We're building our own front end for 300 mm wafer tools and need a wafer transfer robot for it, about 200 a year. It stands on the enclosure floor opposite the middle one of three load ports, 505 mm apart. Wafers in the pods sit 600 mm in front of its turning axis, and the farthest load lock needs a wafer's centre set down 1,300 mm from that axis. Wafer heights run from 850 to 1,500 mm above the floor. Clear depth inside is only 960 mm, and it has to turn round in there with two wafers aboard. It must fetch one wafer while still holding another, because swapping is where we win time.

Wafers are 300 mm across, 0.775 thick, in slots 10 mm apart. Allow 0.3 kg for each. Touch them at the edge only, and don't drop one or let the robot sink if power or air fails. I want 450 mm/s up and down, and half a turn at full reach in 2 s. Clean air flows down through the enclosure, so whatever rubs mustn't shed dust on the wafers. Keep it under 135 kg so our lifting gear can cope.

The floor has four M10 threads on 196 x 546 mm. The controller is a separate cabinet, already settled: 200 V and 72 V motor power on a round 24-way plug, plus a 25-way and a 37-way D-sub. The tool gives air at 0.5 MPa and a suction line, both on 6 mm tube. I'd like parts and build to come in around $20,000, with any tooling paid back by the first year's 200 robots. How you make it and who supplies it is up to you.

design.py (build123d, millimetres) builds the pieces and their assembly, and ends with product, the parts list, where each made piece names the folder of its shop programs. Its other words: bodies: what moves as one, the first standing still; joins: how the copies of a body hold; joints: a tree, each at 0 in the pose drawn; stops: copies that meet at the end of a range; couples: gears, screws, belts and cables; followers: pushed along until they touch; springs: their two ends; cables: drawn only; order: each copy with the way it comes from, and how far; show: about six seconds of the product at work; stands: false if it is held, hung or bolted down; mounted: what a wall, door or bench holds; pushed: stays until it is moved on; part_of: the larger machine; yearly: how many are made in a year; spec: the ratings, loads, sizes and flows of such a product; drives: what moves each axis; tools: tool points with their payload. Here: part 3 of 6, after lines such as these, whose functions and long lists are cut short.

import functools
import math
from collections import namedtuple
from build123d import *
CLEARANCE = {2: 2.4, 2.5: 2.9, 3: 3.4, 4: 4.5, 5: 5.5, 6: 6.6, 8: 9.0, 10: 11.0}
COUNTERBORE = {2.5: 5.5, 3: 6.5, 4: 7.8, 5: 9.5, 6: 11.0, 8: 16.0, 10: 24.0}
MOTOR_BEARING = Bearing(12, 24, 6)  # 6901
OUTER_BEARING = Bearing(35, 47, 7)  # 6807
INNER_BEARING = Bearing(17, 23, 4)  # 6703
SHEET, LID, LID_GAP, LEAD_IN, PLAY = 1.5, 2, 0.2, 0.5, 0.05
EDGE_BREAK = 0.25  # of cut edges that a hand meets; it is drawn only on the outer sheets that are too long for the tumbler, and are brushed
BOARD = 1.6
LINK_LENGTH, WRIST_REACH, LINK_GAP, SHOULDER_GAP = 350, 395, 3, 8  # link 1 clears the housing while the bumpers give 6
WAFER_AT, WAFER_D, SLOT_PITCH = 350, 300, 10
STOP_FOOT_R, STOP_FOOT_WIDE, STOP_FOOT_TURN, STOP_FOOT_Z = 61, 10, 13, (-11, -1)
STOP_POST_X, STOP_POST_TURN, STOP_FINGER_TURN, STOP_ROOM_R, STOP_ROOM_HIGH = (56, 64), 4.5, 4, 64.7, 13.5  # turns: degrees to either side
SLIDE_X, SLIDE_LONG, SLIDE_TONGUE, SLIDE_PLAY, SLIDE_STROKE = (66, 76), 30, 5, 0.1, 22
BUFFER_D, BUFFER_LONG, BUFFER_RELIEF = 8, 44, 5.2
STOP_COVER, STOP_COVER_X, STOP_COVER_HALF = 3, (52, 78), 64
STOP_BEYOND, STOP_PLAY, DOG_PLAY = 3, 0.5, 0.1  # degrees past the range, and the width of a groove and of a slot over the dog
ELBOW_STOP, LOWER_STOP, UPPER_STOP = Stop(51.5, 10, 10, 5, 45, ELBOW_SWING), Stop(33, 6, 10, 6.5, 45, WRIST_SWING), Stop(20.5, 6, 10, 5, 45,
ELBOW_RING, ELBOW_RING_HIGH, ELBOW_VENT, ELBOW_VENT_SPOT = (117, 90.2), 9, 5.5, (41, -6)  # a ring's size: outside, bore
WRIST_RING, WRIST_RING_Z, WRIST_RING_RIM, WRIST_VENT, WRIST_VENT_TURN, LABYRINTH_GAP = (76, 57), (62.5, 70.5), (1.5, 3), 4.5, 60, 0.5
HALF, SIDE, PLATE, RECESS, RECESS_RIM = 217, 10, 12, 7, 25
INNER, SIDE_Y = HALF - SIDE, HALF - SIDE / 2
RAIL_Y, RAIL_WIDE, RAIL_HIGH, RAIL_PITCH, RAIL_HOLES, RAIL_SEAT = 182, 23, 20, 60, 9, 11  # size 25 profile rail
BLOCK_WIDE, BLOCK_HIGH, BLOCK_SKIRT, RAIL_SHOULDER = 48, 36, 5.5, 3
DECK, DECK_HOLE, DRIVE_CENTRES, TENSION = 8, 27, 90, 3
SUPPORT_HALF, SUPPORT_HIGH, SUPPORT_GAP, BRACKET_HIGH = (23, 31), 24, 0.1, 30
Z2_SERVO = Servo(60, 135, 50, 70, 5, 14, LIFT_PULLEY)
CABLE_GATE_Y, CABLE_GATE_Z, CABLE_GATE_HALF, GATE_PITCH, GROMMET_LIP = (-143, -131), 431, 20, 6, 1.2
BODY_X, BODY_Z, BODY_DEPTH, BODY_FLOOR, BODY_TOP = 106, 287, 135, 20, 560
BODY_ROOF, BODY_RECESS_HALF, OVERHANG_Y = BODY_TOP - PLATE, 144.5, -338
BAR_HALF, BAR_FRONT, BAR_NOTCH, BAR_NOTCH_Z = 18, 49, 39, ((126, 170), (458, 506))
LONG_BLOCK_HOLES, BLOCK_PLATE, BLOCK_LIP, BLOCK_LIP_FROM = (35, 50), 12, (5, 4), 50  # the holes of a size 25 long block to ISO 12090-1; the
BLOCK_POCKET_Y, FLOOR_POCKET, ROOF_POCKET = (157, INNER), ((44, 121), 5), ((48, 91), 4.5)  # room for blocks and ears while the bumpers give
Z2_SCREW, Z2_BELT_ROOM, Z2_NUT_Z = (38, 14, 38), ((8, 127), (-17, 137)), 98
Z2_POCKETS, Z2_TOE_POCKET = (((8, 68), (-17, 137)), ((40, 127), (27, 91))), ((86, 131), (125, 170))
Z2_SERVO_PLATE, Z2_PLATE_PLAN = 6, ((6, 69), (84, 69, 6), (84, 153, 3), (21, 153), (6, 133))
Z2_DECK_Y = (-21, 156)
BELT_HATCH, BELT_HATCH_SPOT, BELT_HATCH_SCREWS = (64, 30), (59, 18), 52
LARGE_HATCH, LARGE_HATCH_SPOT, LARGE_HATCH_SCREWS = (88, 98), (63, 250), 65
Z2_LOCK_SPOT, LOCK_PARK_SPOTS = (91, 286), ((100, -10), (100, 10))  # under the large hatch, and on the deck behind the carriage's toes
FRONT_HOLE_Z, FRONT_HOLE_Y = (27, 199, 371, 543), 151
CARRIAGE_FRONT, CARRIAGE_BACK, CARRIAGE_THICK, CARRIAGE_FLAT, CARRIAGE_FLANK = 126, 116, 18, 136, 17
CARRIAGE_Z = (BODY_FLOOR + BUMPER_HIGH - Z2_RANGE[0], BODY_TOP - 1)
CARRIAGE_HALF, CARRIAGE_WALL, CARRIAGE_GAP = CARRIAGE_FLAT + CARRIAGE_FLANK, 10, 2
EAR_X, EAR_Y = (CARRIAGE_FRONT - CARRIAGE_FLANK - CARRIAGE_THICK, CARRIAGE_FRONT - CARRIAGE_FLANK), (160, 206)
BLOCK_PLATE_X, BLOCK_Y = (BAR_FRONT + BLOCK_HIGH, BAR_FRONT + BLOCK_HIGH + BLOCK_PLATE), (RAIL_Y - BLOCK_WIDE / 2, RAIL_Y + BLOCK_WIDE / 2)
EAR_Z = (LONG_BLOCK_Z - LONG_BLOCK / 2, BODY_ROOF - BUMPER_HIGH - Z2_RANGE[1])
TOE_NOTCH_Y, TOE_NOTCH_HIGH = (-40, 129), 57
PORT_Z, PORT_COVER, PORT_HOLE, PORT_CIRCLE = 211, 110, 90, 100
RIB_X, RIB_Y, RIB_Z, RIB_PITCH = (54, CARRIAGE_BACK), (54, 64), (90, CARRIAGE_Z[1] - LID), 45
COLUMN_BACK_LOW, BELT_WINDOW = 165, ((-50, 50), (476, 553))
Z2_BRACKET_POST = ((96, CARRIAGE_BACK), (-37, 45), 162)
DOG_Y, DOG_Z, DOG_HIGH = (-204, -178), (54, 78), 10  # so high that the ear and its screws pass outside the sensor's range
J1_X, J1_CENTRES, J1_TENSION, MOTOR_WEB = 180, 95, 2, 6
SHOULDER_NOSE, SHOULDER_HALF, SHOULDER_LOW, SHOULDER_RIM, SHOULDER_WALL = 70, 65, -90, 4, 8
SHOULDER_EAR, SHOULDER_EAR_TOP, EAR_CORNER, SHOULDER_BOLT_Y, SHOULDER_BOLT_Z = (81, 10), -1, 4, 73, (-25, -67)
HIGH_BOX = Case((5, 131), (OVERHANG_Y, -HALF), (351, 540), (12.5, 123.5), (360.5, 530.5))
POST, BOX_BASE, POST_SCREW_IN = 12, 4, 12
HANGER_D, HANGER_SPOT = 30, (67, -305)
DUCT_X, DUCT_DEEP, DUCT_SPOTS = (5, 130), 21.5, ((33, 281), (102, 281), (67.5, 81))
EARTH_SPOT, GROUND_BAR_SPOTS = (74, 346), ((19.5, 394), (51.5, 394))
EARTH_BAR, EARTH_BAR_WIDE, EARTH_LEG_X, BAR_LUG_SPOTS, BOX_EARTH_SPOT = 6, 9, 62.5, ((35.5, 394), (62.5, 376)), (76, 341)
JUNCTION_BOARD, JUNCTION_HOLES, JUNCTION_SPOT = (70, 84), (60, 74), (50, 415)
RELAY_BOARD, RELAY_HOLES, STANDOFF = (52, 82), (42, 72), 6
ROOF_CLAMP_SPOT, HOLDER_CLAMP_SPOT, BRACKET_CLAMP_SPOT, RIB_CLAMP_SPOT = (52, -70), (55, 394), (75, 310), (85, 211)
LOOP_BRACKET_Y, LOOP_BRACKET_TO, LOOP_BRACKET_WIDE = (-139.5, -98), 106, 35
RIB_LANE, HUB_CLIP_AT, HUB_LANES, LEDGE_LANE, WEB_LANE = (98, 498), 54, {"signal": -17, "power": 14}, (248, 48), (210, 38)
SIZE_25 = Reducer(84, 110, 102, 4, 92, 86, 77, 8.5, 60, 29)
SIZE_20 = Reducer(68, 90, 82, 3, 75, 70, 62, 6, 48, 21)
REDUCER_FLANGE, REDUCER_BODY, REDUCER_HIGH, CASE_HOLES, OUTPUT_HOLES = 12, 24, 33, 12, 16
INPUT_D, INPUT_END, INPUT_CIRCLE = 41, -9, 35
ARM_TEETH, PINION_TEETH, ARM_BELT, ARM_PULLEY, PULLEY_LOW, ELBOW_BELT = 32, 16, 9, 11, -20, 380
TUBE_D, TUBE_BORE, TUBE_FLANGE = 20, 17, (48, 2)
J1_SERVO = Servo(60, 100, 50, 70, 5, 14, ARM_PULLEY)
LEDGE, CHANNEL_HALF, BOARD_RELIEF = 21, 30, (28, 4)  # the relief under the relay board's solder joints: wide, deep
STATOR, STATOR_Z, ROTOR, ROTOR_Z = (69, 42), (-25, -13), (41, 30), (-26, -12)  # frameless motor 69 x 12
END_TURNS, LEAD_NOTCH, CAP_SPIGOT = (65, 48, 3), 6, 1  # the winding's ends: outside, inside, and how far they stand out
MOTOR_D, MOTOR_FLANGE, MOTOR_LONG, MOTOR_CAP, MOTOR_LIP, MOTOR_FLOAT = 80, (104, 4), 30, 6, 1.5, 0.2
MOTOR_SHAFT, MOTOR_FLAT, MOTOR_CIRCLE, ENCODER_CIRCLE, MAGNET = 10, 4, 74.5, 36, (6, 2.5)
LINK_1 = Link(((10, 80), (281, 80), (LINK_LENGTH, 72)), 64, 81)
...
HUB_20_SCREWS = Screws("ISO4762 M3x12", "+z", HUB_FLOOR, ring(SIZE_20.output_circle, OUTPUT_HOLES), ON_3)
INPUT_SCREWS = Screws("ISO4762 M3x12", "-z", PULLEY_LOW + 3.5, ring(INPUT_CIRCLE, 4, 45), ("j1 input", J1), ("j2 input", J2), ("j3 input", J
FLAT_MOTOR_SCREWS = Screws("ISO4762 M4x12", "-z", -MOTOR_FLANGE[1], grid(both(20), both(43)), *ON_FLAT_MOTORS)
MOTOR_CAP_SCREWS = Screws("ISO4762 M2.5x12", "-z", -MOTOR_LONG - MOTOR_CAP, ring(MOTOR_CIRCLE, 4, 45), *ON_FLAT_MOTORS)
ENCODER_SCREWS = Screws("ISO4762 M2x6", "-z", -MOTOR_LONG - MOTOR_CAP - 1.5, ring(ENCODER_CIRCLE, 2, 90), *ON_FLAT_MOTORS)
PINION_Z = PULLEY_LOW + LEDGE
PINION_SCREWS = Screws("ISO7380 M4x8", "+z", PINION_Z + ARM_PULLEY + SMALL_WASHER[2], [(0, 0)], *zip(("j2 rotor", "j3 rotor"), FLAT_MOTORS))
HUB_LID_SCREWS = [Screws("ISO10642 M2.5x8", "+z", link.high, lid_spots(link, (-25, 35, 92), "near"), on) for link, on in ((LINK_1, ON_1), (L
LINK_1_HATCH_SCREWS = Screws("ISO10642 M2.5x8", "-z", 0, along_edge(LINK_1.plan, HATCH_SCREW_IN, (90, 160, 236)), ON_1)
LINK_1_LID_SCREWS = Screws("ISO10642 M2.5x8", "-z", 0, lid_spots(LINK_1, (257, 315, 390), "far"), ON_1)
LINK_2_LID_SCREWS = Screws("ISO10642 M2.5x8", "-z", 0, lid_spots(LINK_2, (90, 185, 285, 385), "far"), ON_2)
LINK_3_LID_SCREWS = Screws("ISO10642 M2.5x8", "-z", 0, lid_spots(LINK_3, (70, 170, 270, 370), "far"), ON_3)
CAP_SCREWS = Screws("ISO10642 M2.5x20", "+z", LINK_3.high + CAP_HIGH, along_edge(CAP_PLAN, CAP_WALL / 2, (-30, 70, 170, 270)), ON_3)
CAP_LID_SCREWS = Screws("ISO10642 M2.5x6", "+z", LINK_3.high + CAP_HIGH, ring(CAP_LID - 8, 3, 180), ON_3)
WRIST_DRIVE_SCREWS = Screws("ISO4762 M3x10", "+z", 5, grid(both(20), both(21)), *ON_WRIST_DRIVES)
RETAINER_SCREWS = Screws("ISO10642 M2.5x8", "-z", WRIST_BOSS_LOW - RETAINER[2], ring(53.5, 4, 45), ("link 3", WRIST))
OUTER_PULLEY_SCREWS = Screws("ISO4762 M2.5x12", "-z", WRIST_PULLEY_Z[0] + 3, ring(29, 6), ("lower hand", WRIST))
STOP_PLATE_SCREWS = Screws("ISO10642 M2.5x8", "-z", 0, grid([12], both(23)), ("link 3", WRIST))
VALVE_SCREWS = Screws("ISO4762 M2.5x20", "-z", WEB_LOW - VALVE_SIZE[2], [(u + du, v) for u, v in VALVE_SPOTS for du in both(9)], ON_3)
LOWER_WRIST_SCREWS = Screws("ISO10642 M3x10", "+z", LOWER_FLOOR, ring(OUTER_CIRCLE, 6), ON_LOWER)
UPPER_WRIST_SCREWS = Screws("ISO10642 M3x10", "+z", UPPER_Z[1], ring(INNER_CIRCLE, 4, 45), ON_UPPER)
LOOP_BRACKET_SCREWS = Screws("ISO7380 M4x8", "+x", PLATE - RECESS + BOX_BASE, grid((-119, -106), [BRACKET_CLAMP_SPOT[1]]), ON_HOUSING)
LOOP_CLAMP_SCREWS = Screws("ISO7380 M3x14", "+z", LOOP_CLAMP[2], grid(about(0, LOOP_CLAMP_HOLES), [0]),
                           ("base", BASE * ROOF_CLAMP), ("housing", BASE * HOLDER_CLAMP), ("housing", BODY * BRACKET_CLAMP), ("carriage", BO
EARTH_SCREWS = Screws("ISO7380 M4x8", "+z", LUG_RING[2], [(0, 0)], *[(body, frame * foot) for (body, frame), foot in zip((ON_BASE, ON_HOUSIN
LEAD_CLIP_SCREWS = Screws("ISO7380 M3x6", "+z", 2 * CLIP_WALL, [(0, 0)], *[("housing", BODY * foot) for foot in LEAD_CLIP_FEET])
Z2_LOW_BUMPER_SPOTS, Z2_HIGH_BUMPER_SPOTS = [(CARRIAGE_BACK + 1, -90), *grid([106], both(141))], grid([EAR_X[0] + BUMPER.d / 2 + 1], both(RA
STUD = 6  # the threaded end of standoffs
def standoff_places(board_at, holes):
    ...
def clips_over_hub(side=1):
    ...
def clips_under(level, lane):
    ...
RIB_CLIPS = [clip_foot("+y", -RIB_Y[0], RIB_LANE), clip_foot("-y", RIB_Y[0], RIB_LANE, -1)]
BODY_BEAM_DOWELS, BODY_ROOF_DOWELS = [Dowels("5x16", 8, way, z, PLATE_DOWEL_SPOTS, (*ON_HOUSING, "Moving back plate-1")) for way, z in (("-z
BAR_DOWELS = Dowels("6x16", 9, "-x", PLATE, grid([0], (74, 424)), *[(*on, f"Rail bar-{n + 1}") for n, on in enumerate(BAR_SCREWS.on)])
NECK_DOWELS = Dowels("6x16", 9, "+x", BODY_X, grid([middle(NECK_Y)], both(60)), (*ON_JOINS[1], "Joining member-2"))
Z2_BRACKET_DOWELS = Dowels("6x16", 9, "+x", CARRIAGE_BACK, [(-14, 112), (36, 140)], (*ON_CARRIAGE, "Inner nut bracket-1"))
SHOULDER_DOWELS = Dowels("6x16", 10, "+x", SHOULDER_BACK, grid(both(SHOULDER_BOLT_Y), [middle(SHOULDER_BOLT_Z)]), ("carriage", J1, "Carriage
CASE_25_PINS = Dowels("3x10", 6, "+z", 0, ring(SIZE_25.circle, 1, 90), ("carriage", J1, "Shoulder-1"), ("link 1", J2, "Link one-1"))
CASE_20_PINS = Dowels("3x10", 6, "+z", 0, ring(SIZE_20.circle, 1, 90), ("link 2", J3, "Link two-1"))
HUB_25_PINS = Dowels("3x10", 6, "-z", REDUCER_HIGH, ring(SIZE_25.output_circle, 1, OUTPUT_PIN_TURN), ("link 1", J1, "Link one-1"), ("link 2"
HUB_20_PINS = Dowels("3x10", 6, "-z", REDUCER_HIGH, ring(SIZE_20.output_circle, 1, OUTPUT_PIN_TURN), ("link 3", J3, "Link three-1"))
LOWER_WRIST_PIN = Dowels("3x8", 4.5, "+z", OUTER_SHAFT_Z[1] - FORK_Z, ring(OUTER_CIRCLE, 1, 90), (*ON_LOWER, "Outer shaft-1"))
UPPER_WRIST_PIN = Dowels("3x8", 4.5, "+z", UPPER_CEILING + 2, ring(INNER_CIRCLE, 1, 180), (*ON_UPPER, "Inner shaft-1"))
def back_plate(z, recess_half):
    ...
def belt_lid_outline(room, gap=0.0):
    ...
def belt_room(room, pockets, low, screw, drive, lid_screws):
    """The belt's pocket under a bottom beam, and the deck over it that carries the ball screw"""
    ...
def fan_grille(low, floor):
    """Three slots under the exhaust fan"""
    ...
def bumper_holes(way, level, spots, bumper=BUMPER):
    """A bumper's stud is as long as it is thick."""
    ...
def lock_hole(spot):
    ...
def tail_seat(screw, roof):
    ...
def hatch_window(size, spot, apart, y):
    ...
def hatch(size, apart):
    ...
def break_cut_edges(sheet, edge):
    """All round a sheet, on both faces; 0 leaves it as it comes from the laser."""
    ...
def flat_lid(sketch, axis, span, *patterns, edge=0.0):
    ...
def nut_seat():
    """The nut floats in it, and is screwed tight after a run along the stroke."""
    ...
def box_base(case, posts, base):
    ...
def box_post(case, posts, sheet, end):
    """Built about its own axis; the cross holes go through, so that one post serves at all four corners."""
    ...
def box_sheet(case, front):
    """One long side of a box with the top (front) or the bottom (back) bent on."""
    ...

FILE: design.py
def make_earth_bar():
    """The panel's earth point is a thread in this bar. Its leg passes between the motor socket and the air fittings"""
    (left, top), (right, low), half = GROUND_BAR_SPOTS[0], EARTH_SPOT, EARTH_BAR_WIDE / 2
    leg = about(EARTH_LEG_X, EARTH_BAR_WIDE)
    with BuildPart() as bar:
        prism(outline((left - half, top + half, 2), (leg[1], top + half, 2), (leg[1], low + half, 2), (right + half, low + half, 2), (right + half, low - half, 2), (leg[0], low - half, 2),
                      (leg[0], top - half, 2), (left - half, top - half, 2)), "y", (PANEL_IN, PANEL_IN + EARTH_BAR))
        tapped(4, [facing("-y", PANEL_IN, spot) for spot in (EARTH_SPOT, *GROUND_BAR_SPOTS, *BAR_LUG_SPOTS)], EARTH_BAR, True)
    return bar.part


def make_upper_box_base():
    with BuildPart() as base:
        box_base(HIGH_BOX, HIGH_POSTS, HIGH_BASE)
        prism(rect((PLATE, BAR_NOTCH), BAR_NOTCH_Z[1], 6), "y", (HIGH_BOX_WALL, -HALF), CUT)
        tapped(3, standoff_places(HIGH_BOARD_AT, RELAY_HOLES), BOX_BASE, True)
    return base.part


def make_short_post():
    return box_post(HIGH_BOX, HIGH_POSTS, HIGH_BACK, HIGH_END)


def make_upper_box_front():
    with BuildPart() as sheet:
        box_sheet(HIGH_BOX, True)
        HIGH_FRONT.clear()
        HANGER_SCREW.clear()
    return sheet.part


def make_upper_box_back():
    with BuildPart() as sheet:
        box_sheet(HIGH_BOX, False)
        HIGH_BACK.clear()
        prism(rect((36, 68), (-HALF - DUCT_DEEP + SHEET, -HALF + 5), 2), "z", about(HIGH_BOX.z[0], 4 * SHEET), CUT)  # into the duct
    return sheet.part


def make_upper_box_lid():
    return flat_lid(rect(HIGH_BOX.x, HIGH_BOX.z, 1), "y", (HIGH_BOX.y[0], HIGH_BOX.y[0] + LID), HIGH_END)


HANGER = stepped(0, [(HANGER_D, BODY_ROOF - HIGH_BOX.z[1])], [(CLEARANCE[4], BODY_ROOF - HIGH_BOX.z[1])])


def make_hanger():
    with BuildPart() as hanger:
        turned(HANGER)
    return hanger.part


DUCT_Z = (BODY_FLOOR, HIGH_BOX.z[0] - LID_GAP)


def make_duct(edge=EDGE_BREAK):
    (x0, x1), face, t = DUCT_X, -HALF - DUCT_DEEP, SHEET
    low, corner = DUCT_Z[0], 2 * SHEET
    with BuildPart() as duct:
        prism(outline((x0, -HALF), (x0, face, corner), (x1, face, corner), (x1, -HALF), (x1 - t, -HALF), (x1 - t, face + t, t), (x0 + t, face + t, t), (x0 + t, -HALF)), "z", (low + corner + t, DUCT_Z[1]))
        prism(outline((face, low + 2 * corner), (face, low, corner), (-HALF, low), (-HALF, low + t), (face + t, low + t, t), (face + t, low + 2 * corner)), "x", grown(DUCT_X, -corner - t))
        break_cut_edges(duct.part, edge)
        DUCT_SCREWS.clear()
    return duct.part


def board(size, holes):
    with BuildPart() as pcb:
        prism(rect(about(0, size[0]), about(0, size[1])), "z", (0, BOARD))
        prism(discs(3.2, board_holes(holes)), "z", (0, BOARD), CUT)
    return pcb.part


def make_junction_board():
    return board(JUNCTION_BOARD, JUNCTION_HOLES)


def make_relay_board():
    return board(RELAY_BOARD, RELAY_HOLES)


# ================================================================ moving housing
def front_holes(spots):
    """Tapped for the front sheet, which this robot stands without."""
    tapped(3, [facing("+x", BODY_DEPTH, spot) for spot in spots], 5)


def gate_outline(lip=0.0):
    """The cables' way through the back plate"""
    return rect(grown(CABLE_GATE_Y, lip), about(CABLE_GATE_Z - BODY_Z, 2 * (CABLE_GATE_HALF + lip)), 5.5 + lip)


def make_moving_back():
    with BuildPart() as plate:
        back_plate((BODY_FLOOR, BODY_ROOF), BODY_RECESS_HALF)
        prism(gate_outline(), "x", (0, PLATE), CUT)
        LOOP_BRACKET_SCREWS.tap(through=2)
        for place in JOINS_AT:
            NECK_SCREWS.clear(sunk=7, frame=BODY.inverse() * place)
        for y in both(RAIL_Y):
            BAR_SCREWS.clear(sunk=7, frame=Pos(0, y, 0))
            BAR_DOWELS.slip_and_slot(frame=Pos(0, y, 0))
        NECK_DOWELS.slip(frame=BODY.inverse() * JOINS_AT[1])
        BODY_BACK_SCREWS.clear(sunk=5)
        BODY_BEAM_SCREWS.tap()
        BODY_ROOF_SCREWS.tap()
        BODY_BEAM_DOWELS.press()
        BODY_ROOF_DOWELS.press()
    return plate.part


def make_loop_bracket():
    """Holds the standing leg of the carriage's rolling loop"""
    x, (y, toe), t = PLATE - RECESS, LOOP_BRACKET_Y, BOX_BASE
    with BuildPart() as bracket:
        prism(outline((x, toe), (x, y, 2 * t), (LOOP_BRACKET_TO, y), (LOOP_BRACKET_TO, y + t), (x + t, y + t, t), (x + t, toe)), "z", about(BRACKET_CLAMP_SPOT[1], LOOP_BRACKET_WIDE))
        LOOP_BRACKET_SCREWS.clear()
        LOOP_CLAMP_SCREWS.tap(through=1, frame=BRACKET_CLAMP)
    return bracket.part


def belt_hatch_outline(gap=0.0):
    return rect(*[about(v, size - 2 * gap) for v, size in zip(BELT_HATCH_SPOT, BELT_HATCH)], 3.5 - gap)


def block_pockets(x, z, corner):
    for side in (-1, 1):
        prism(rect(x, sided(side, BLOCK_POCKET_Y), corner), "z", z, CUT)


Z2_PLATE_Z = (Z2_SCREW[2] - Z2_SERVO_PLATE, Z2_SCREW[2])

def make_moving_beam():
    """The servo's plate slides in a step of the deck, and the deck is cut back under the carriage's right toe"""
    back, plate_from = PLATE - RECESS + 0.5, Z2_PLATE_PLAN[0][1] - TENSION / 2 - LEAD_IN
    with BuildPart() as beam:
        block((0, BODY_DEPTH), both(HALF), (0, BODY_FLOOR))
        prism(outline((back, Z2_DECK_Y[0]), (BODY_DEPTH, Z2_DECK_Y[0]), (BODY_DEPTH, Z2_DECK_Y[1]), (21, Z2_DECK_Y[1]), (back, 135)), "z", (BODY_FLOOR, Z2_SCREW[2]))
        prism(rect((-20, Z2_TOE_POCKET[0][0]), (plate_from, HALF), 6.5), "z", Z2_PLATE_Z, CUT)
        prism(rect(*Z2_TOE_POCKET, 6.5), "z", (BODY_FLOOR, Z2_SCREW[2]), CUT)
        block((-20, middle(Z2_TOE_POCKET[0])), (Z2_TOE_POCKET[1][0], HALF), Z2_PLATE_Z, CUT)
        block_pockets(FLOOR_POCKET[0], (BODY_FLOOR - FLOOR_POCKET[1], BODY_FLOOR), 6.5)
        belt_room(Z2_BELT_ROOM, Z2_POCKETS, 0, Z2_SCREW, Pos(Z2_SCREW), Z2_LID_SCREWS)
        prism(rect(Z2_POCKETS[0][0], (plate_from + 2, Z2_BELT_ROOM[1][1]), 6.5), "z", (BODY_FLOOR, Z2_SCREW[2]), CUT)
        Z2_PLATE_SCREWS.tap()
        LOCK_SCREWS.tap()
        BODY_BEAM_DOWELS.slip_and_slot()
        fan_grille(0, BODY_FLOOR)
        prism(belt_hatch_outline(), "x", (BODY_DEPTH - LID, BODY_DEPTH), CUT)
        prism(rect(about(BELT_HATCH_SPOT[0], 40), about(BELT_HATCH_SPOT[1], 18), 3.5), "x", (Z2_BELT_ROOM[0][1], BODY_DEPTH), CUT)
        BELT_HATCH_FIX.tap(through=3)
        BODY_BEAM_SCREWS.clear(sunk=6)
        BODY_FOOT_SCREWS.clear(sunk=5)
        front_holes(grid((0, *both(FRONT_HOLE_Y)), [15]))
        bumper_holes("+z", BODY_FLOOR, Z2_LOW_BUMPER_SPOTS)
        EARTH_SCREWS.tap(frame=EARTH_FEET[1])
        for foot in LEAD_CLIP_FEET:
            LEAD_CLIP_SCREWS.tap(frame=foot)
    return beam.part


def make_inner_servo_plate():
    """Slides to tension the belt; its four screws stand beside the servo, clear of the belt"""
    with BuildPart() as plate:
        prism(outline(*Z2_PLATE_PLAN), "z", Z2_PLATE_Z)
        seat(Z2_SERVO.pilot + PLAY, "+z", Z2_SCREW[2], Z2_SERVO_PLATE, Z2_SERVO_SPOT)
        prism(slots(CLEARANCE[Z2_PLATE_SCREWS.d], TENSION, Z2_PLATE_SCREWS.spots, 90), "z", Z2_PLATE_Z, CUT)
        Z2_SERVO_SCREWS.clear()
    return plate.part


def make_moving_top():
    gap, slant = CARRIAGE_GAP, CARRIAGE_GAP * math.tan(math.radians(22.5))
    with BuildPart() as plate:
        block((0, BODY_DEPTH), (OVERHANG_Y, HALF), (BODY_ROOF, BODY_TOP))
        prism(symmetric((BODY_DEPTH + 5, CARRIAGE_FLAT + gap), (CARRIAGE_FRONT + slant, CARRIAGE_FLAT + gap), (EAR_X[1] + slant, CARRIAGE_HALF + gap, 4), (EAR_X[0] - gap, CARRIAGE_HALF + gap, 4),
                        (EAR_X[0] - gap, RIB_Y[1] + gap), (RIB_X[0] - LID - 1.5, RIB_Y[1] + gap, 4)), "z", (BODY_ROOF, BODY_TOP), CUT)
        tail_seat(Z2_SCREW, BODY_ROOF)
        BODY_HEAD_SCREWS.clear(sunk=5)
        BODY_ROOF_SCREWS.clear(sunk=6)
        BODY_ROOF_DOWELS.slip_and_slot()
        block_pockets(ROOF_POCKET[0], (BODY_ROOF, BODY_ROOF + ROOF_POCKET[1]), 3.5)
        HANGER_SCREW.tap(through=8)
        front_holes(grid(both(FRONT_HOLE_Y), [BODY_TOP - PLATE / 2]))
        bumper_holes("-z", BODY_ROOF, Z2_HIGH_BUMPER_SPOTS)
    return plate.part


def moving_side(side):
    block((PLATE, BODY_DEPTH), sided(side, (INNER, HALF)), (BODY_FLOOR, BODY_ROOF))
    for pattern in (BODY_BACK_SCREWS, BODY_FOOT_SCREWS, BODY_HEAD_SCREWS):
        pattern.tap()
    front_holes(grid([side * SIDE_Y], FRONT_HOLE_Z))


def make_moving_left_side():
    with BuildPart() as plate:
        moving_side(-1)
        for notch in BAR_NOTCH_Z:
            prism(rect((-10, BAR_NOTCH), notch, 6), "y", (-HALF, -INNER), CUT)
        HIGH_BASE.tap(through=4)
        SENSOR_SCREWS.tap(through=4)
        tapped(4, [facing("-y", -HALF, spot) for spot in DUCT_SPOTS], SIDE, True)
    return plate.part


def make_moving_right_side():
    with BuildPart() as plate:
        moving_side(1)
        hatch_window(LARGE_HATCH, LARGE_HATCH_SPOT, LARGE_HATCH_SCREWS, (INNER, HALF))
        LARGE_HATCH_FIX.tap(through=4)
        lock_hole(Z2_LOCK_SPOT)
    return plate.part


def make_rail_bar():
    z = (BODY_FLOOR + LID_GAP, BODY_ROOF - LID_GAP)
    with BuildPart() as bar:
        block((PLATE, BAR_FRONT), both(BAR_HALF), z)
        block((BAR_FRONT, BAR_FRONT + RAIL_SHOULDER), (RAIL_WIDE / 2, BAR_HALF), z)
        for notch in BAR_NOTCH_Z:
            block((PLATE, BAR_NOTCH), both(BAR_HALF), notch, CUT)
        BAR_SCREWS.tap()
        BAR_DOWELS.press()
        BODY_RAIL_SCREWS.tap()
    return bar.part


def make_large_hatch():
    return hatch(LARGE_HATCH, LARGE_HATCH_SCREWS)


def make_belt_hatch():
    return flat_lid(belt_hatch_outline(LID_GAP), "x", (BODY_DEPTH - LID, BODY_DEPTH), BELT_HATCH_FIX)


def make_moving_belt_lid():
    return flat_lid(belt_lid_outline(Z2_BELT_ROOM, LID_GAP), "z", (0, LID), Z2_LID_SCREWS)


# ================================================================ carriage and shoulder
def make_carriage():
    """Thick from the ribs out to the ears, where it carries the arm's moment in torsion"""
    flank, hollow = EAR_X[1], CARRIAGE_HALF - CARRIAGE_WALL
    through = (EAR_X[0], CARRIAGE_FRONT)
    with BuildPart() as plate:
        prism(symmetric((EAR_X[0], CARRIAGE_HALF), (flank, CARRIAGE_HALF), (CARRIAGE_FRONT, CARRIAGE_FLAT)), "z", CARRIAGE_Z)
        for side in (-1, 1):
            ear = [(hollow, CARRIAGE_Z[0]), (EAR_Y[0], CARRIAGE_Z[0], 6.5), (EAR_Y[0], EAR_Z[0]), (EAR_Y[1], EAR_Z[0]), (EAR_Y[1], EAR_Z[1]), (CARRIAGE_HALF, EAR_Z[1], 6.5), (CARRIAGE_HALF, EAR_Z[1] + 20), (hollow, EAR_Z[1] + 20)]
            prism(outline(*[(side * y, *rest) for y, *rest in ear]), "x", EAR_X)
            block((EAR_X[0], BLOCK_PLATE_X[1]), sided(side, (BLOCK_Y[0] - BLOCK_LIP[1], EAR_Y[1])), (EAR_Z[0], CARRIAGE_Z[1]), CUT)
        block((EAR_X[0], CARRIAGE_FRONT - CARRIAGE_THICK), both(hollow), CARRIAGE_Z, CUT)
        block((EAR_X[0], CARRIAGE_BACK), both(RIB_Y[1] + LID_GAP), CARRIAGE_Z, CUT)
        prism(rect(TOE_NOTCH_Y, (0, TOE_NOTCH_HIGH), 10), "x", through, CUT)
        prism(rect(*BELT_WINDOW, 10), "x", through, CUT)
        prism(discs(PORT_HOLE, [(0, PORT_Z)]), "x", through, CUT)
        prism(discs(PORT_COVER + 2 * LID_GAP, [(0, PORT_Z)]), "x", (CARRIAGE_FRONT - LID, CARRIAGE_FRONT), CUT)
        for y in both(middle(RIB_Y)):
            RIB_SCREWS.clear(sunk=5, frame=Pos(0, y, 0))
        Z2_BRACKET_SCREWS.clear(sunk=5)
        Z2_BRACKET_DOWELS.slip()
        EAR_SCREWS.clear()
        PORT_SCREWS.tap(through=4)
        DOG_SCREWS.tap()
        SHOULDER_SCREWS.tap(frame=Pos(J1_X, 0, BODY_TOP))
        SHOULDER_DOWELS.press(frame=Pos(J1_X, 0, BODY_TOP))
        tapped(3, standoff_places(CARRIAGE_BOARD_AT, RELAY_HOLES), STUD)
    return plate.part


def block_plate_holes():
    BLOCK_PLATE_SCREWS.clear(sunk=7)
    EAR_SCREWS.tap(through=5)


def make_left_block_plate():
    """Takes the ear's six screws, and is held by the block's four"""
    with BuildPart() as plate:
        block(BLOCK_PLATE_X, sided(-1, BLOCK_Y), EAR_Z)
        block_plate_holes()
    return plate.part


def make_right_block_plate():
    """Its lip lies against the block's side, and the step of the ear against its lip"""
    (inner, outer), (high, wide) = BLOCK_Y, BLOCK_LIP
    with BuildPart() as plate:
        prism(outline((inner, EAR_Z[0]), (outer, EAR_Z[0]), (outer, EAR_Z[1]), (inner - wide, EAR_Z[1]), (inner - wide, BLOCK_LIP_FROM), (inner, BLOCK_LIP_FROM - 2 * wide, 10)), "x", BLOCK_PLATE_X)
        block((BLOCK_PLATE_X[0] - high, BLOCK_PLATE_X[0]), (inner - wide, inner), (BLOCK_LIP_FROM, EAR_Z[1]))
        block_plate_holes()
    return plate.part


def rib(side, fitting_screws, fitting):
    """The motor plate is clamped through its two slots, from outside the column."""
    own, half, screws = Pos(0, -side * middle(RIB_Y), 0), (RIB_Y[1] - RIB_Y[0]) / 2, MOTOR_PLATE_SCREWS[side > 0]
    with BuildPart() as bar:
        block(RIB_X, both(half), RIB_Z)
        for pattern in (RIB_SCREWS, COLUMN_BACK_SCREWS, COLUMN_LID_SCREWS):
            pattern.tap()
        prism(slots(CLEARANCE[screws.d], J1_TENSION, screws.spots), "y", both(half), CUT)
        prism(slots(COUNTERBORE[screws.d], J1_TENSION, screws.spots), "y", sided(side, (abs(screws.level) - middle(RIB_Y), half)), CUT)
        tapped(3, [own * RIB_CLIPS[side > 0]], STUD)
        fitting_screws.tap(through=RIB_Y[1] - RIB_Y[0], frame=own * fitting)
    return bar.part


def make_left_rib():
    return rib(-1, LOOP_CLAMP_SCREWS, RIB_CLAMP)


def make_right_rib():
    return rib(1, EARTH_SCREWS, EARTH_FEET[2])


def column_cover(sketch, axis, span, pattern):
    with BuildPart() as cover:
        prism(sketch, axis, span)
        for y in both(middle(RIB_Y)):
            pattern.clear(frame=Pos(0, y, 0))
    return cover.part


def make_column_back():
    return column_cover(rect(both(RIB_Y[1]), (COLUMN_BACK_LOW, RIB_Z[1]), 1), "x", (RIB_X[0] - LID, RIB_X[0]), COLUMN_BACK_SCREWS)


def make_column_lid():
    return column_cover(rect((RIB_X[0] - LID, RIB_X[1] - LID_GAP), both(RIB_Y[1]), 1), "z", (RIB_Z[1], CARRIAGE_Z[1]), COLUMN_LID_SCREWS)


def make_port_cover():
    return flat_lid(discs(PORT_COVER, [(0, PORT_Z)]), "x", (CARRIAGE_FRONT - LID, CARRIAGE_FRONT), PORT_SCREWS)


def make_inner_nut_bracket():
    own = Pos(-Z2_SCREW[0], -Z2_SCREW[1], -Z2_NUT_Z)
    x, y = [v - Z2_SCREW[0] for v in Z2_BRACKET_POST[0]], [v - Z2_SCREW[1] for v in Z2_BRACKET_POST[1]]
    with BuildPart() as bracket:
        prism(outline((-SUPPORT_HALF[0], y[1], 3), (-SUPPORT_HALF[0], -SUPPORT_HALF[1], 3), (x[0] - 40, -SUPPORT_HALF[1], 12), (x[0], y[0]), (x[1], y[0]), (x[1], y[1])), "z", (0, BRACKET_HIGH))
        block(x, y, (0, Z2_BRACKET_POST[2] - Z2_NUT_Z))
        nut_seat()
        Z2_BRACKET_SCREWS.tap(frame=own)
        Z2_BRACKET_DOWELS.press(frame=own)
    return bracket.part


def make_home_dog():
    return flat_lid(rect(DOG_Y, DOG_Z, 2), "x", (EAR_X[1], EAR_X[1] + DOG_HIGH), DOG_SCREWS)


def make_motor_plate():
    """Slides between the ribs to tension the belt; the servo's screws are sunk clear of it"""
    with BuildPart() as plate:
        block(about(0, J1_SERVO.side), both(RIB_Y[0]), (0, DECK))
        block(about(0, J1_SERVO.side), about(0, J1_SERVO.side + 4), (MOTOR_WEB, DECK), CUT)
        seat(J1_SERVO.pilot + PLAY, "-z", 0, MOTOR_WEB)
        J1_SERVO_SCREWS.clear()
        for pattern in MOTOR_PLATE_SCREWS:
            pattern.tap(frame=Pos(J1_MOTOR_AT).inverse())
    return plate.part


def shoulder_plan(inset=0.0, span=(SHOULDER_BACK, SHOULDER_NOSE + 1)):
    nose, half = SHOULDER_NOSE - inset, SHOULDER_HALF - inset
    with BuildSketch() as face:
        Circle(nose)
        add(rect((span[0], 0), both(nose)))
        add(rect(span, both(half)), mode=KEEP)
        fillet([v for v in face.vertices() if v.X > 1 and abs(v.Y) > 1], 25)
    return face.sketch


def reducer_seat(reducer, case_screws, case_pin, at):
    seat(reducer.pilot + PLAY, "+z", at[2], DECK, at[:2])
    case_screws.tap(through=1, frame=Pos(at))
    case_pin.press(DECK, Pos(at))


def stop_block_seat(at, gap):
    """The pocket takes the blow, and the screws hold the block down."""
    prism(arc_slot(STOP_FOOT_WIDE + 2 * PLAY, STOP_FOOT_R, STOP_FOOT_TURN, at=at[:2]), "z", [at[2] + gap + z for z in STOP_FOOT_Z], CUT)
    STOP_BLOCK_SCREWS.tap(frame=Pos(at) * Pos(0, 0, gap))


def make_shoulder():
    """Its rim stands round the reducer's flange; its nose is thick for the stop block."""
    ears = (SHOULDER_LOW, SHOULDER_EAR_TOP)
    with BuildPart() as shoulder:
        prism(shoulder_plan(), "z", (SHOULDER_LOW, SHOULDER_RIM))
        prism(clipped((2 * SHOULDER_EAR[0], ears[1] - ears[0]), EAR_CORNER, (0, middle(ears))), "x", (SHOULDER_BACK, SHOULDER_BACK + SHOULDER_EAR[1]))
        prism(shoulder_plan(SHOULDER_WALL, (SHOULDER_BACK - 5, SIZE_25.flange / 2 - 1)), "z", (SHOULDER_LOW, -DECK), CUT)
        prism(discs(SIZE_25.flange + 0.6), "z", (0, SHOULDER_RIM), CUT)
        block((SHOULDER_BACK, 0), both(30), (0, SHOULDER_RIM), CUT)
        reducer_seat(SIZE_25, CASE_25_SCREWS, CASE_25_PINS, (0, 0, 0))
        stop_block_seat((0, 0, 0), SHOULDER_GAP)
        prism(arc_slot(STOP_FOOT_WIDE, SIZE_25.flange / 2, STOP_FOOT_TURN), "z", (0, SHOULDER_RIM), CUT)
        SHOULDER_SCREWS.clear()
        SHOULDER_DOWELS.slip()
        SHOULDER_LID_SCREWS.tap()
    return shoulder.part


def make_shoulder_lid():
    return flat_lid(shoulder_plan(), "z", (SHOULDER_LOW - LID, SHOULDER_LOW), SHOULDER_LID_SCREWS)


# ================================================================ parts that the three arm joints share
PULLEY_D = 2 * tip_radius(ARM_TEETH)
INPUT_PULLEY_Z, INPUT_COLLAR = (PULLEY_LOW, INPUT_END), (INPUT_D + 4, INPUT_END + 3.5)
INPUT_PULLEY = stepped(PULLEY_LOW, [(PULLEY_D, INPUT_END), INPUT_COLLAR], [(TUBE_D + 4, INPUT_END), (INPUT_D + PLAY, INPUT_COLLAR[1])], 0.3)
CABLE_TUBE = stepped(PULLEY_LOW - 2, [(TUBE_D, REDUCER_HIGH), (TUBE_FLANGE[0], REDUCER_HIGH + TUBE_FLANGE[1])], [(TUBE_BORE, REDUCER_HIGH + TUBE_FLANGE[1])])
FRONT_BEARING_Z, BACK_BEARING_Z = -MOTOR_LIP - MOTOR_BEARING.width, -MOTOR_LONG - MOTOR_CAP + 1
# The stator's iron stops on a shoulder; its winding is free at both ends, and its leads leave by a notch under the stack.
MOTOR_HOUSING = stepped(-MOTOR_LONG, [(MOTOR_D, -MOTOR_FLANGE[1]), (MOTOR_FLANGE[0], 0)],
                        [(STATOR[0] + PLAY, STATOR_Z[1]), (END_TURNS[0] + 2, FRONT_BEARING_Z), (MOTOR_BEARING.outside, -MOTOR_LIP), (MOTOR_BEARING.outside - 4, 0)])
MOTOR_CAP_SECTION = stepped(-MOTOR_LONG - MOTOR_CAP, [(MOTOR_D, -MOTOR_LONG), (STATOR[0], CAP_SPIGOT - MOTOR_LONG)], [(MOTOR_BEARING.outside - 4, BACK_BEARING_Z - MOTOR_FLOAT), (MOTOR_BEARING.outside, CAP_SPIGOT - MOTOR_LONG)], 0.3)
MAGNET_Z = BACK_BEARING_Z - 0.5
MOTOR_SHAFT_SECTION = stepped(MAGNET_Z, [(MOTOR_BEARING.bore, BACK_BEARING_Z + MOTOR_BEARING.width), (MOTOR_BEARING.bore + 3.5, ROTOR_Z[0]), (ROTOR[1] - PLAY, ROTOR_Z[1]), (ROTOR[1] + 4, ROTOR_Z[1] + 2),
                                         (MOTOR_BEARING.bore + 3.5, FRONT_BEARING_Z), (MOTOR_BEARING.bore, PINION_Z), (MOTOR_SHAFT - 0.02, PINION_Z + ARM_PULLEY - 0.5)], lead=0.3)


def make_input_pulley():
    with BuildPart() as pulley:
        turned(INPUT_PULLEY)
        prism(grooves(ARM_TEETH), "z", INPUT_PULLEY_Z, CUT)
        INPUT_SCREWS.clear(sunk=4)
    return pulley.part


def make_cable_tube():
    with BuildPart() as tube:
        turned(CABLE_TUBE)
    return tube.part


def make_motor_housing():
    with BuildPart() as housing:
        turned(MOTOR_HOUSING)
        prism(slots(CLEARANCE[4], TENSION, FLAT_MOTOR_SCREWS.spots), "z", (-MOTOR_FLANGE[1], 0), CUT)
        block((-MOTOR_D, 0), about(0, LEAD_NOTCH), (-MOTOR_LONG, STATOR_Z[0]), CUT)
        MOTOR_CAP_SCREWS.tap()
    return housing.part


def make_motor_cap():
    with BuildPart() as cap:
        turned(MOTOR_CAP_SECTION)
        MOTOR_CAP_SCREWS.clear()
        ENCODER_SCREWS.tap(through=4)
    return cap.part


def make_motor_shaft():
    with BuildPart() as shaft:
        turned(MOTOR_SHAFT_SECTION)
        block((MOTOR_FLAT, MOTOR_SHAFT), both(MOTOR_SHAFT), (PINION_Z, PINION_Z + ARM_PULLEY), CUT)
        prism(discs(MAGNET[0] + PLAY), "z", (MAGNET_Z, MAGNET_Z + MAGNET[1]), CUT)
        PINION_SCREWS.tap()
    return shaft.part


# ================================================================ end stops of the arm
SLIDE_Z, TONGUE_TOP, CHANNEL_END = (STOP_COVER, STOP_ROOM_HIGH - 2 * SLIDE_PLAY), STOP_ROOM_HIGH + SLIDE_TONGUE, SLIDE_LONG / 2 + BUFFER_LONG
BUFFER_PLACES = [Pos(middle(SLIDE_X), y, STOP_COVER + BUFFER_D / 2) for y in both((SLIDE_LONG + BUFFER_LONG) / 2)]


def on_ray(x, turn):
    """Flanks that point at the joint's axis meet flat."""
    return x, x * math.tan(math.radians(turn))


def make_stop_block():
    with BuildPart() as stop:
        prism(arc_slot(STOP_FOOT_WIDE, STOP_FOOT_R, STOP_FOOT_TURN), "z", STOP_FOOT_Z)
        prism(symmetric(*[on_ray(x, STOP_POST_TURN) for x in STOP_POST_X]), "z", (STOP_FOOT_Z[1], STOP_ROOM_HIGH - STOP_PLAY))
        STOP_BLOCK_SCREWS.clear(sunk=4.5)
    return stop.part


def make_stop_slide():
    """Lies between the two buffers; its tongue keeps it from turning."""
    inner, outer = grown(SLIDE_X, -SLIDE_PLAY)
    with BuildPart() as slider:
        prism(symmetric(on_ray(STOP_POST_X[0], STOP_FINGER_TURN), (*on_ray(inner, STOP_FINGER_TURN), 2.1), (inner, SLIDE_LONG / 2), (outer, SLIDE_LONG / 2)), "z", SLIDE_Z)
        block(about(middle(SLIDE_X), SLIDE_TONGUE), about(0, SLIDE_LONG), (SLIDE_Z[1], TONGUE_TOP - 2 * SLIDE_PLAY))
    return slider.part


def make_stop_buffer():
    with BuildPart() as buffer:
        prism(discs(BUFFER_D), "y", about(0, BUFFER_LONG))
    return buffer.part


def stop_cover_outline(gap=0.0):
    return rect(grown(STOP_COVER_X, gap), both(STOP_COVER_HALF + gap), 4 + gap)


def make_stop_cover():
    with BuildPart() as cover:
        prism(stop_cover_outline(), "z", (0, STOP_COVER))
        prism(discs(2 * (STOP_ROOM_R + LID_GAP)), "z", (0, STOP_COVER), CUT)
        STOP_COVER_SCREWS.clear()
    return cover.part


def stop_room():
    """Under a link's hub: the post's way round, and the channel for slide and buffers, relieved at its ends so that the buffers bear flat."""
    high = (0, STOP_ROOM_HIGH)
    prism(discs(2 * STOP_ROOM_R), "z", high, CUT)
    block((STOP_POST_X[0], SLIDE_X[1]), both(SLIDE_STROKE + 7), high, CUT)
    block(SLIDE_X, both(CHANNEL_END), high, CUT)
    prism(slots(BUFFER_RELIEF, BUFFER_D, grid([middle(SLIDE_X)], both(CHANNEL_END - BUFFER_RELIEF / 2))), "z", high, CUT)
    prism(slots(SLIDE_TONGUE + 2 * SLIDE_PLAY, SLIDE_LONG + 2 * SLIDE_STROKE, [(middle(SLIDE_X), 0)], 90), "z", (0, TONGUE_TOP), CUT)
    prism(stop_cover_outline(LID_GAP), "z", (0, STOP_COVER), CUT)
    STOP_COVER_SCREWS.tap()

def make_elbow_stop_ring():
    """Stands on link 2 round the reducer's flange. It closes the gap between the links, and the dog slides in it on plastic."""
    with BuildPart() as collar:
        prism(annulus(*ELBOW_RING), "z", (0, ELBOW_RING_HIGH))
        dog_slot(ELBOW_STOP, 0, (0, 0, ELBOW_RING_HIGH))
        ELBOW_RING_SCREWS.clear(sunk=4.5)
    return collar.part


def wrist_vents(at=(0, 0)):
    return discs(WRIST_VENT, on_circle(LOWER_STOP.radius, *about(180, 2 * WRIST_VENT_TURN), at=at))


WRIST_RING_TOP = WRIST_RING_Z[1] + WRIST_RING_RIM[1]
WRIST_RING_SECTION = stepped(WRIST_RING_Z[0], [(WRIST_RING[0], WRIST_RING_TOP)], [(WRIST_RING[1], WRIST_RING_Z[1]), (WRIST_RING[0] - 2 * WRIST_RING_RIM[0], WRIST_RING_TOP)], 0.2)


def make_wrist_stop_ring():
    """Sunk in link 3. Its rim runs in a groove of the lower wrist as a labyrinth, and two vents lead from inside the rim to the suction."""
    with BuildPart() as collar:
        turned(WRIST_RING_SECTION)
        dog_slot(LOWER_STOP, 180, (0, 0, WRIST_RING_Z[1]))
        prism(wrist_vents(), "z", WRIST_RING_Z, CUT)
        WRIST_RING_SCREWS.clear()
    return collar.part


# ================================================================ links
FAR = 1000  # a span's end that cuts nothing off


def link_hub(link, reducer, hub_screws, hub_pin, gap):
    """The link's body, and the recess in its underside that stands over the reducer as a labyrinth."""
    skirt, output = REDUCER_BODY + 2 - gap, REDUCER_HIGH - gap
    prism(racetrack(link.plan), "z", (0, link.high))
    prism(discs(reducer.flange + 3), "z", (0, skirt), CUT)
    seat(reducer.output + PLAY, "-z", skirt, output - skirt)
    prism(discs(TUBE_FLANGE[0] + 0.2), "z", (output, output + TUBE_FLANGE[1]), CUT)
    prism(discs(TUBE_D), "z", (output, HUB_FLOOR), CUT)
    hub_screws.clear()
    hub_pin.press(HUB_FLOOR - output, Pos(0, 0, -gap) * Rot(0, 0, 180))


def lid_outline(link, span, gap=0.0):
    return racetrack(link.plan, LINK_RIM + gap, grown(span, -gap), 6.5 - gap)


def under_span(link):
    return link.room_from - LID_LEDGE, FAR


HUB_LID_SPAN = (-FAR, HUB_ROOM_TO + LINK_WALL)


def under_room(link, high, wall=LINK_WALL):
    prism(racetrack(link.plan, wall, (link.room_from, FAR), LINK_CORNER), "z", (0, high), CUT)
    prism(lid_outline(link, under_span(link)), "z", (0, LID), CUT)


def elbow_link(link, number, reducer, case_screws, case_pin, lid_screws):
    """Open on top over its own joint and underneath toward the next; two ledges carry the motor and the relay board."""
    far, ledge, deck = Pos(LINK_LENGTH, 0, link.high), link.high - LEDGE, link.high - DECK
    link_hub(link, SIZE_25, HUB_25_SCREWS[number], HUB_25_PINS, (SHOULDER_GAP, LINK_GAP)[number])
    stop_room()
    prism(racetrack(link.plan, LINK_WALL, (-FAR, HUB_ROOM_TO), LINK_CORNER), "z", (HUB_FLOOR, link.high), CUT)
    prism(lid_outline(link, HUB_LID_SPAN), "z", (link.high - LID, link.high), CUT)
    under_room(link, ledge, (HATCH_WALL, LINK_WALL)[number])
    prism(rect((link.room_from, LINK_LENGTH), both(CHANNEL_HALF), LINK_CORNER), "z", (ledge, deck), CUT)
    prism(discs(reducer.flange - 2, [(LINK_LENGTH, 0)]), "z", (ledge, deck), CUT)
    prism(discs(24, [(LINK_LENGTH - ELBOW_CENTRES, 0)]), "z", (deck, link.high - 3), CUT)
    reducer_seat(reducer, case_screws, case_pin, (LINK_LENGTH, 0, link.high))
    FLAT_MOTOR_SCREWS.tap(frame=far * FLAT_MOTOR_AT)
    prism(rect(about(LINK_BOARD_AT, BOARD_RELIEF[0]), about(0, RELAY_BOARD[1] + 2), 6.5), "z", (ledge, ledge + BOARD_RELIEF[1]), CUT)
    RELAY_SCREWS.tap(frame=LINK_BOARD_ATS[number])
    tapped(3, clips_over_hub() + clips_under(ledge, LEDGE_LANE), STUD)
    for pattern in (HUB_LID_SCREWS[number], *lid_screws):
        pattern.tap()


CHIN_X = LINK_1.plan[0][0] - LINK_1.plan[0][1]
CHIN_HIGH = CHIN[0] / math.tan(math.radians(CHIN[1]))


def make_link_1():
    with BuildPart() as link:
        elbow_link(LINK_1, 0, SIZE_25, CASE_25_SCREWS, CASE_25_PINS, (LINK_1_HATCH_SCREWS, LINK_1_LID_SCREWS))
        prism(racetrack(LINK_1.plan, LINK_WALL, (LID_SPLIT, FAR), LINK_CORNER), "z", (0, LINK_1.high - LEDGE), CUT)
        stop_block_seat((LINK_LENGTH, 0, LINK_1.high), LINK_GAP)
        prism(outline((CHIN_X + CHIN[0], 0), (CHIN_X - CHIN[0], 2 * CHIN_HIGH), (CHIN_X - CHIN[0], 0)), "y", both(40), CUT)
    return link.part


def make_link_2():
    with BuildPart() as link:
        elbow_link(LINK_2, 1, SIZE_20, CASE_20_SCREWS, CASE_20_PINS, (LINK_2_LID_SCREWS,))
        ELBOW_RING_SCREWS.tap(frame=Pos(LINK_LENGTH, 0, LINK_2.high))
    return link.part


def make_link_3():
    """A web halfway up carries the wrist drives; their belts run beneath it."""
    with BuildPart() as link:
        link_hub(LINK_3, SIZE_20, HUB_20_SCREWS, HUB_20_PINS, LINK_GAP)
        prism(discs(ELBOW_RING[0] + 2 * LABYRINTH_GAP), "z", (0, ELBOW_RING_HIGH - LINK_GAP + LABYRINTH_GAP), CUT)
        stop_groove(ELBOW_STOP, 180, 0, LINK_GAP - ELBOW_RING_HIGH)
        prism(discs(ELBOW_VENT, [ELBOW_VENT_SPOT]), "z", (0, HUB_FLOOR), CUT)
        prism(racetrack(CAP_PLAN, CAP_WALL), "z", (HUB_FLOOR, LINK_3.high), CUT)
        under_room(LINK_3, WEB_LOW)
        prism(rect((LINK_3.room_from, 82), both(42), 8.5), "z", (WEB_LOW, HUB_FLOOR), CUT)
        prism(slots(36.4, TENSION, [(WRIST_REACH - c, 0) for c in WRIST_CENTRES]), "z", (WEB_LOW, HUB_FLOOR), CUT)
        prism(racetrack(LINK_3.plan, LINK_WALL, (WRIST_REACH - 70, FAR), LINK_CORNER), "z", (WEB_LOW, WRIST_BOSS_LOW), CUT)
        seat(OUTER_BEARING.outside, "-z", WRIST_BOSS_LOW, LINK_3.high - WRIST_LIP - WRIST_BOSS_LOW, (WRIST_REACH, 0))
        prism(discs(RETAINER[1], [(WRIST_REACH, 0)]), "z", (WRIST_BOSS_LOW, LINK_3.high), CUT)
        prism(annulus(WRIST_RING[0] + LID_GAP, WRIST_RING[1] - LID_GAP, (WRIST_REACH, 0)), "z", (WRIST_RING_Z[0], LINK_3.high), CUT)
        prism(wrist_vents((WRIST_REACH, 0)), "z", (WRIST_BOSS_LOW, LINK_3.high), CUT)
        WRIST_RING_SCREWS.tap(frame=Pos(WRIST_REACH, 0, 0))
        for centres in WRIST_CENTRES:
            WRIST_DRIVE_SCREWS.tap(through=2, frame=Pos(WRIST_REACH - centres, 0, HUB_FLOOR))
        RETAINER_SCREWS.tap(frame=Pos(WRIST_REACH, 0, 0))
        VALVE_SCREWS.tap(through=3)
        tapped(3, standoff_places(WRIST_BOARD, RELAY_HOLES) + clips_under(WEB_LOW, WEB_LANE), HUB_FLOOR - WEB_LOW, True)
        tapped(3, clips_over_hub(-1), STUD)
        LINK_3_LID_SCREWS.tap()
        CAP_SCREWS.tap()
    return link.part


def hub_lid(link, number):
    return flat_lid(lid_outline(link, HUB_LID_SPAN, LID_GAP), "z", (link.high - LID, link.high), HUB_LID_SCREWS[number])


def make_link_1_hub_lid():
    return hub_lid(LINK_1, 0)


def make_link_2_hub_lid():
    return hub_lid(LINK_2, 1)


def make_link_1_hatch():
    return flat_lid(rect(grown((under_span(LINK_1)[0], LID_SPLIT), -3 * LID_GAP), both(HATCH_HALF), 2), "z", (0, LID), LINK_1_HATCH_SCREWS)


def make_link_1_lid():
    return flat_lid(racetrack(LINK_1.plan, LINK_RIM + LID_GAP, (LID_SPLIT, FAR), 1), "z", (0, LID), LINK_1_LID_SCREWS)


def make_link_2_lid():
    return flat_lid(lid_outline(LINK_2, under_span(LINK_2), LID_GAP), "z", (0, LID), LINK_2_LID_SCREWS)


def make_link_3_lid():
    with BuildPart() as lid:
        prism(lid_outline(LINK_3, under_span(LINK_3), LID_GAP), "z", (0, LID))
        LINK_3_LID_SCREWS.clear()
        STOP_PLATE_SCREWS.clear(frame=Pos(WRIST_REACH, 0, 0))
    return lid.part


CAP_TOP = LINK_3.high + CAP_HIGH


def make_cap():
    with BuildPart() as cap:
        prism(racetrack(CAP_PLAN), "z", (LINK_3.high, CAP_TOP))
        prism(racetrack(CAP_PLAN, CAP_WALL), "z", (LINK_3.high, CAP_TOP - 7), CUT)
        prism(racetrack(CAP_PLAN, CAP_WALL, (CAP_LID / 2 + 5, FAR), LINK_CORNER), "z", (LINK_3.high, CAP_TOP - 2.5), CUT)
        prism(discs(CAP_PORT), "z", (LINK_3.high, CAP_TOP), CUT)
        prism(discs(CAP_LID + 2 * LID_GAP), "z", (CAP_TOP - LID, CAP_TOP), CUT)
        CAP_SCREWS.clear()
        CAP_LID_SCREWS.tap(through=2)
    return cap.part


def make_cap_lid():
    return flat_lid(discs(CAP_LID), "z", (CAP_TOP - LID, CAP_TOP), CAP_LID_SCREWS)


# ================================================================ wrist, about its axis at link 3's underside
# The two shafts and their pulleys are drawn with x toward the forks.
OUTER_BEARING_ZS = (WRIST_BOSS_LOW, LINK_3.high - WRIST_LIP - OUTER_BEARING.width)
INNER_BEARING_TOP = OUTER_SHAFT_Z[1] - OUTER_LIP
INNER_BEARING_ZS = (OUTER_SHAFT_Z[0], INNER_BEARING_TOP - INNER_BEARING.width)
OUTER_SHOULDER, INNER_LIP, LABYRINTH = OUTER_BEARING.bore + 3.5, INNER_BEARING.outside - 1.5, RETAINER[1] - 0.6
INNER_SHAFT_Z = (WRIST_PULLEY_Z[1] - 0.5, FORK_Z + SLOT_PITCH + UPPER_CEILING + 2)
CABLE_EYE_Z, CABLE_NOTCH_Z = FORK_Z - 5, FORK_Z + SLOT_PITCH + ROOM_Z
WRIST_THREAD_Z = (INNER_SHAFT_Z[0], WRIST_PULLEY_Z[1] + WRIST_NUT[1] + 1.5)
WRIST_PULLEY_D, WRIST_TEETH_Z = 2 * tip_radius(WRIST_TEETH), [(z, z + WRIST_PULLEY) for z in WRIST_PULLEY_Z]
KEY_FLOOR, KEYWAY_TO = INNER_BEARING.bore / 2 - KEY_SUNK, INNER_BEARING.bore / 2 - KEY_SUNK + KEY + 0.1
OUTER_SHAFT = stepped(OUTER_SHAFT_Z[0], [(OUTER_BEARING.bore, LINK_3.high - WRIST_LIP), (OUTER_SHOULDER, LINK_3.high - WRIST_LIP + 0.5), (LABYRINTH, OUTER_SHAFT_Z[1] - OUTER_FLANGE[1]), (OUTER_FLANGE[0], OUTER_SHAFT_Z[1])],
                      [(INNER_BEARING.outside, INNER_BEARING_TOP), (INNER_LIP, OUTER_SHAFT_Z[1])], 0.3)
INNER_SHAFT = stepped(INNER_SHAFT_Z[0], [(INNER_BEARING.bore, INNER_BEARING_TOP), (INNER_SHOULDER, OUTER_SHAFT_Z[1] + 1), (INNER_HEAD, INNER_SHAFT_Z[1])], [(INNER_BORE, INNER_SHAFT_Z[1])])
# The large bearings' spacer sets their preload against the outer pulley, which bottoms on its shaft. The lock nut clamps the inner pulley and the small bearings' inner rings
# through the sleeve, so that their balls carry only the preload by which the spacer is the longer. The fitter laps both spacers; here they have their nominal length
OUTER_SPACER = stepped(OUTER_BEARING_ZS[0] + OUTER_BEARING.width, [(OUTER_BEARING.outside - 0.1, OUTER_BEARING_ZS[1])], [(RETAINER[1] - 0.5, OUTER_BEARING_ZS[1])], 0.2)
INNER_SPACER = stepped(INNER_BEARING_ZS[0] + INNER_BEARING.width, [(INNER_BEARING.outside - 0.1, INNER_BEARING_ZS[1])], [(INNER_LIP - 1, INNER_BEARING_ZS[1])], 0.2)
INNER_SLEEVE = stepped(INNER_BEARING_ZS[0] + INNER_BEARING.width, [(INNER_SHOULDER, INNER_BEARING_ZS[1])], [(INNER_BEARING.bore + PLAY, INNER_BEARING_ZS[1])], 0.2)
RETAINER_SECTION = stepped(WRIST_BOSS_LOW - RETAINER[2], [(RETAINER[0], WRIST_BOSS_LOW)], [(RETAINER[1], WRIST_BOSS_LOW)], 0.2)
OUTER_PULLEY = stepped(WRIST_PULLEY_Z[0], [(WRIST_PULLEY_D, WRIST_TEETH_Z[0][1]), (OUTER_SHOULDER, WRIST_BOSS_LOW)], [(INNER_LIP, OUTER_SHAFT_Z[0]), (OUTER_BEARING.bore + PLAY, WRIST_BOSS_LOW)], 0.3)
INNER_PULLEY = stepped(WRIST_PULLEY_Z[1], [(WRIST_PULLEY_D, WRIST_TEETH_Z[1][1]), (INNER_HUB, OUTER_SHAFT_Z[0])], [(WRIST_NUT[0] + 4, WRIST_PULLEY_Z[1] + WRIST_NUT[1]), (INNER_BEARING.bore + 0.03, OUTER_SHAFT_Z[0])], 0.3)


def key_outline():
    return slots(KEY, KEY_Z[1] - KEY_Z[0] - KEY, [(0, middle(KEY_Z))], 90)


def make_outer_shaft():
    """The step under its flange runs in the link's bore as a labyrinth."""
    with BuildPart() as shaft:
        turned(OUTER_SHAFT)
        OUTER_PULLEY_SCREWS.tap()
        LOWER_WRIST_SCREWS.tap(through=0.5, frame=Pos(0, 0, FORK_Z))
        LOWER_WRIST_PIN.press(OUTER_FLANGE[1], Pos(0, 0, FORK_Z))
    return shaft.part


def make_inner_shaft():
    """The lower hand and its lid go over its head. The upper hand comes last, with its lines hanging from it: they drop into the open notch."""
    upper = Pos(0, 0, FORK_Z + SLOT_PITCH)
    with BuildPart() as shaft:
        turned(INNER_SHAFT)
        prism(key_outline(), "x", (KEY_FLOOR, INNER_HEAD), CUT)
        prism(discs(CABLE_EYE, [(0, CABLE_EYE_Z)]), "x", (0, INNER_HEAD), CUT)
        prism(slots(CABLE_NOTCH, 20, [(0, CABLE_NOTCH_Z + 10)], 90), "x", (0, INNER_HEAD), CUT)
        UPPER_WRIST_SCREWS.tap(frame=upper)
        UPPER_WRIST_PIN.press(frame=upper)
    return shaft.part


def make_inner_sleeve():
    with BuildPart() as sleeve:
        turned(INNER_SLEEVE)
    return sleeve.part


def make_outer_spacer():
    with BuildPart() as spacer:
        turned(OUTER_SPACER)
    return spacer.part
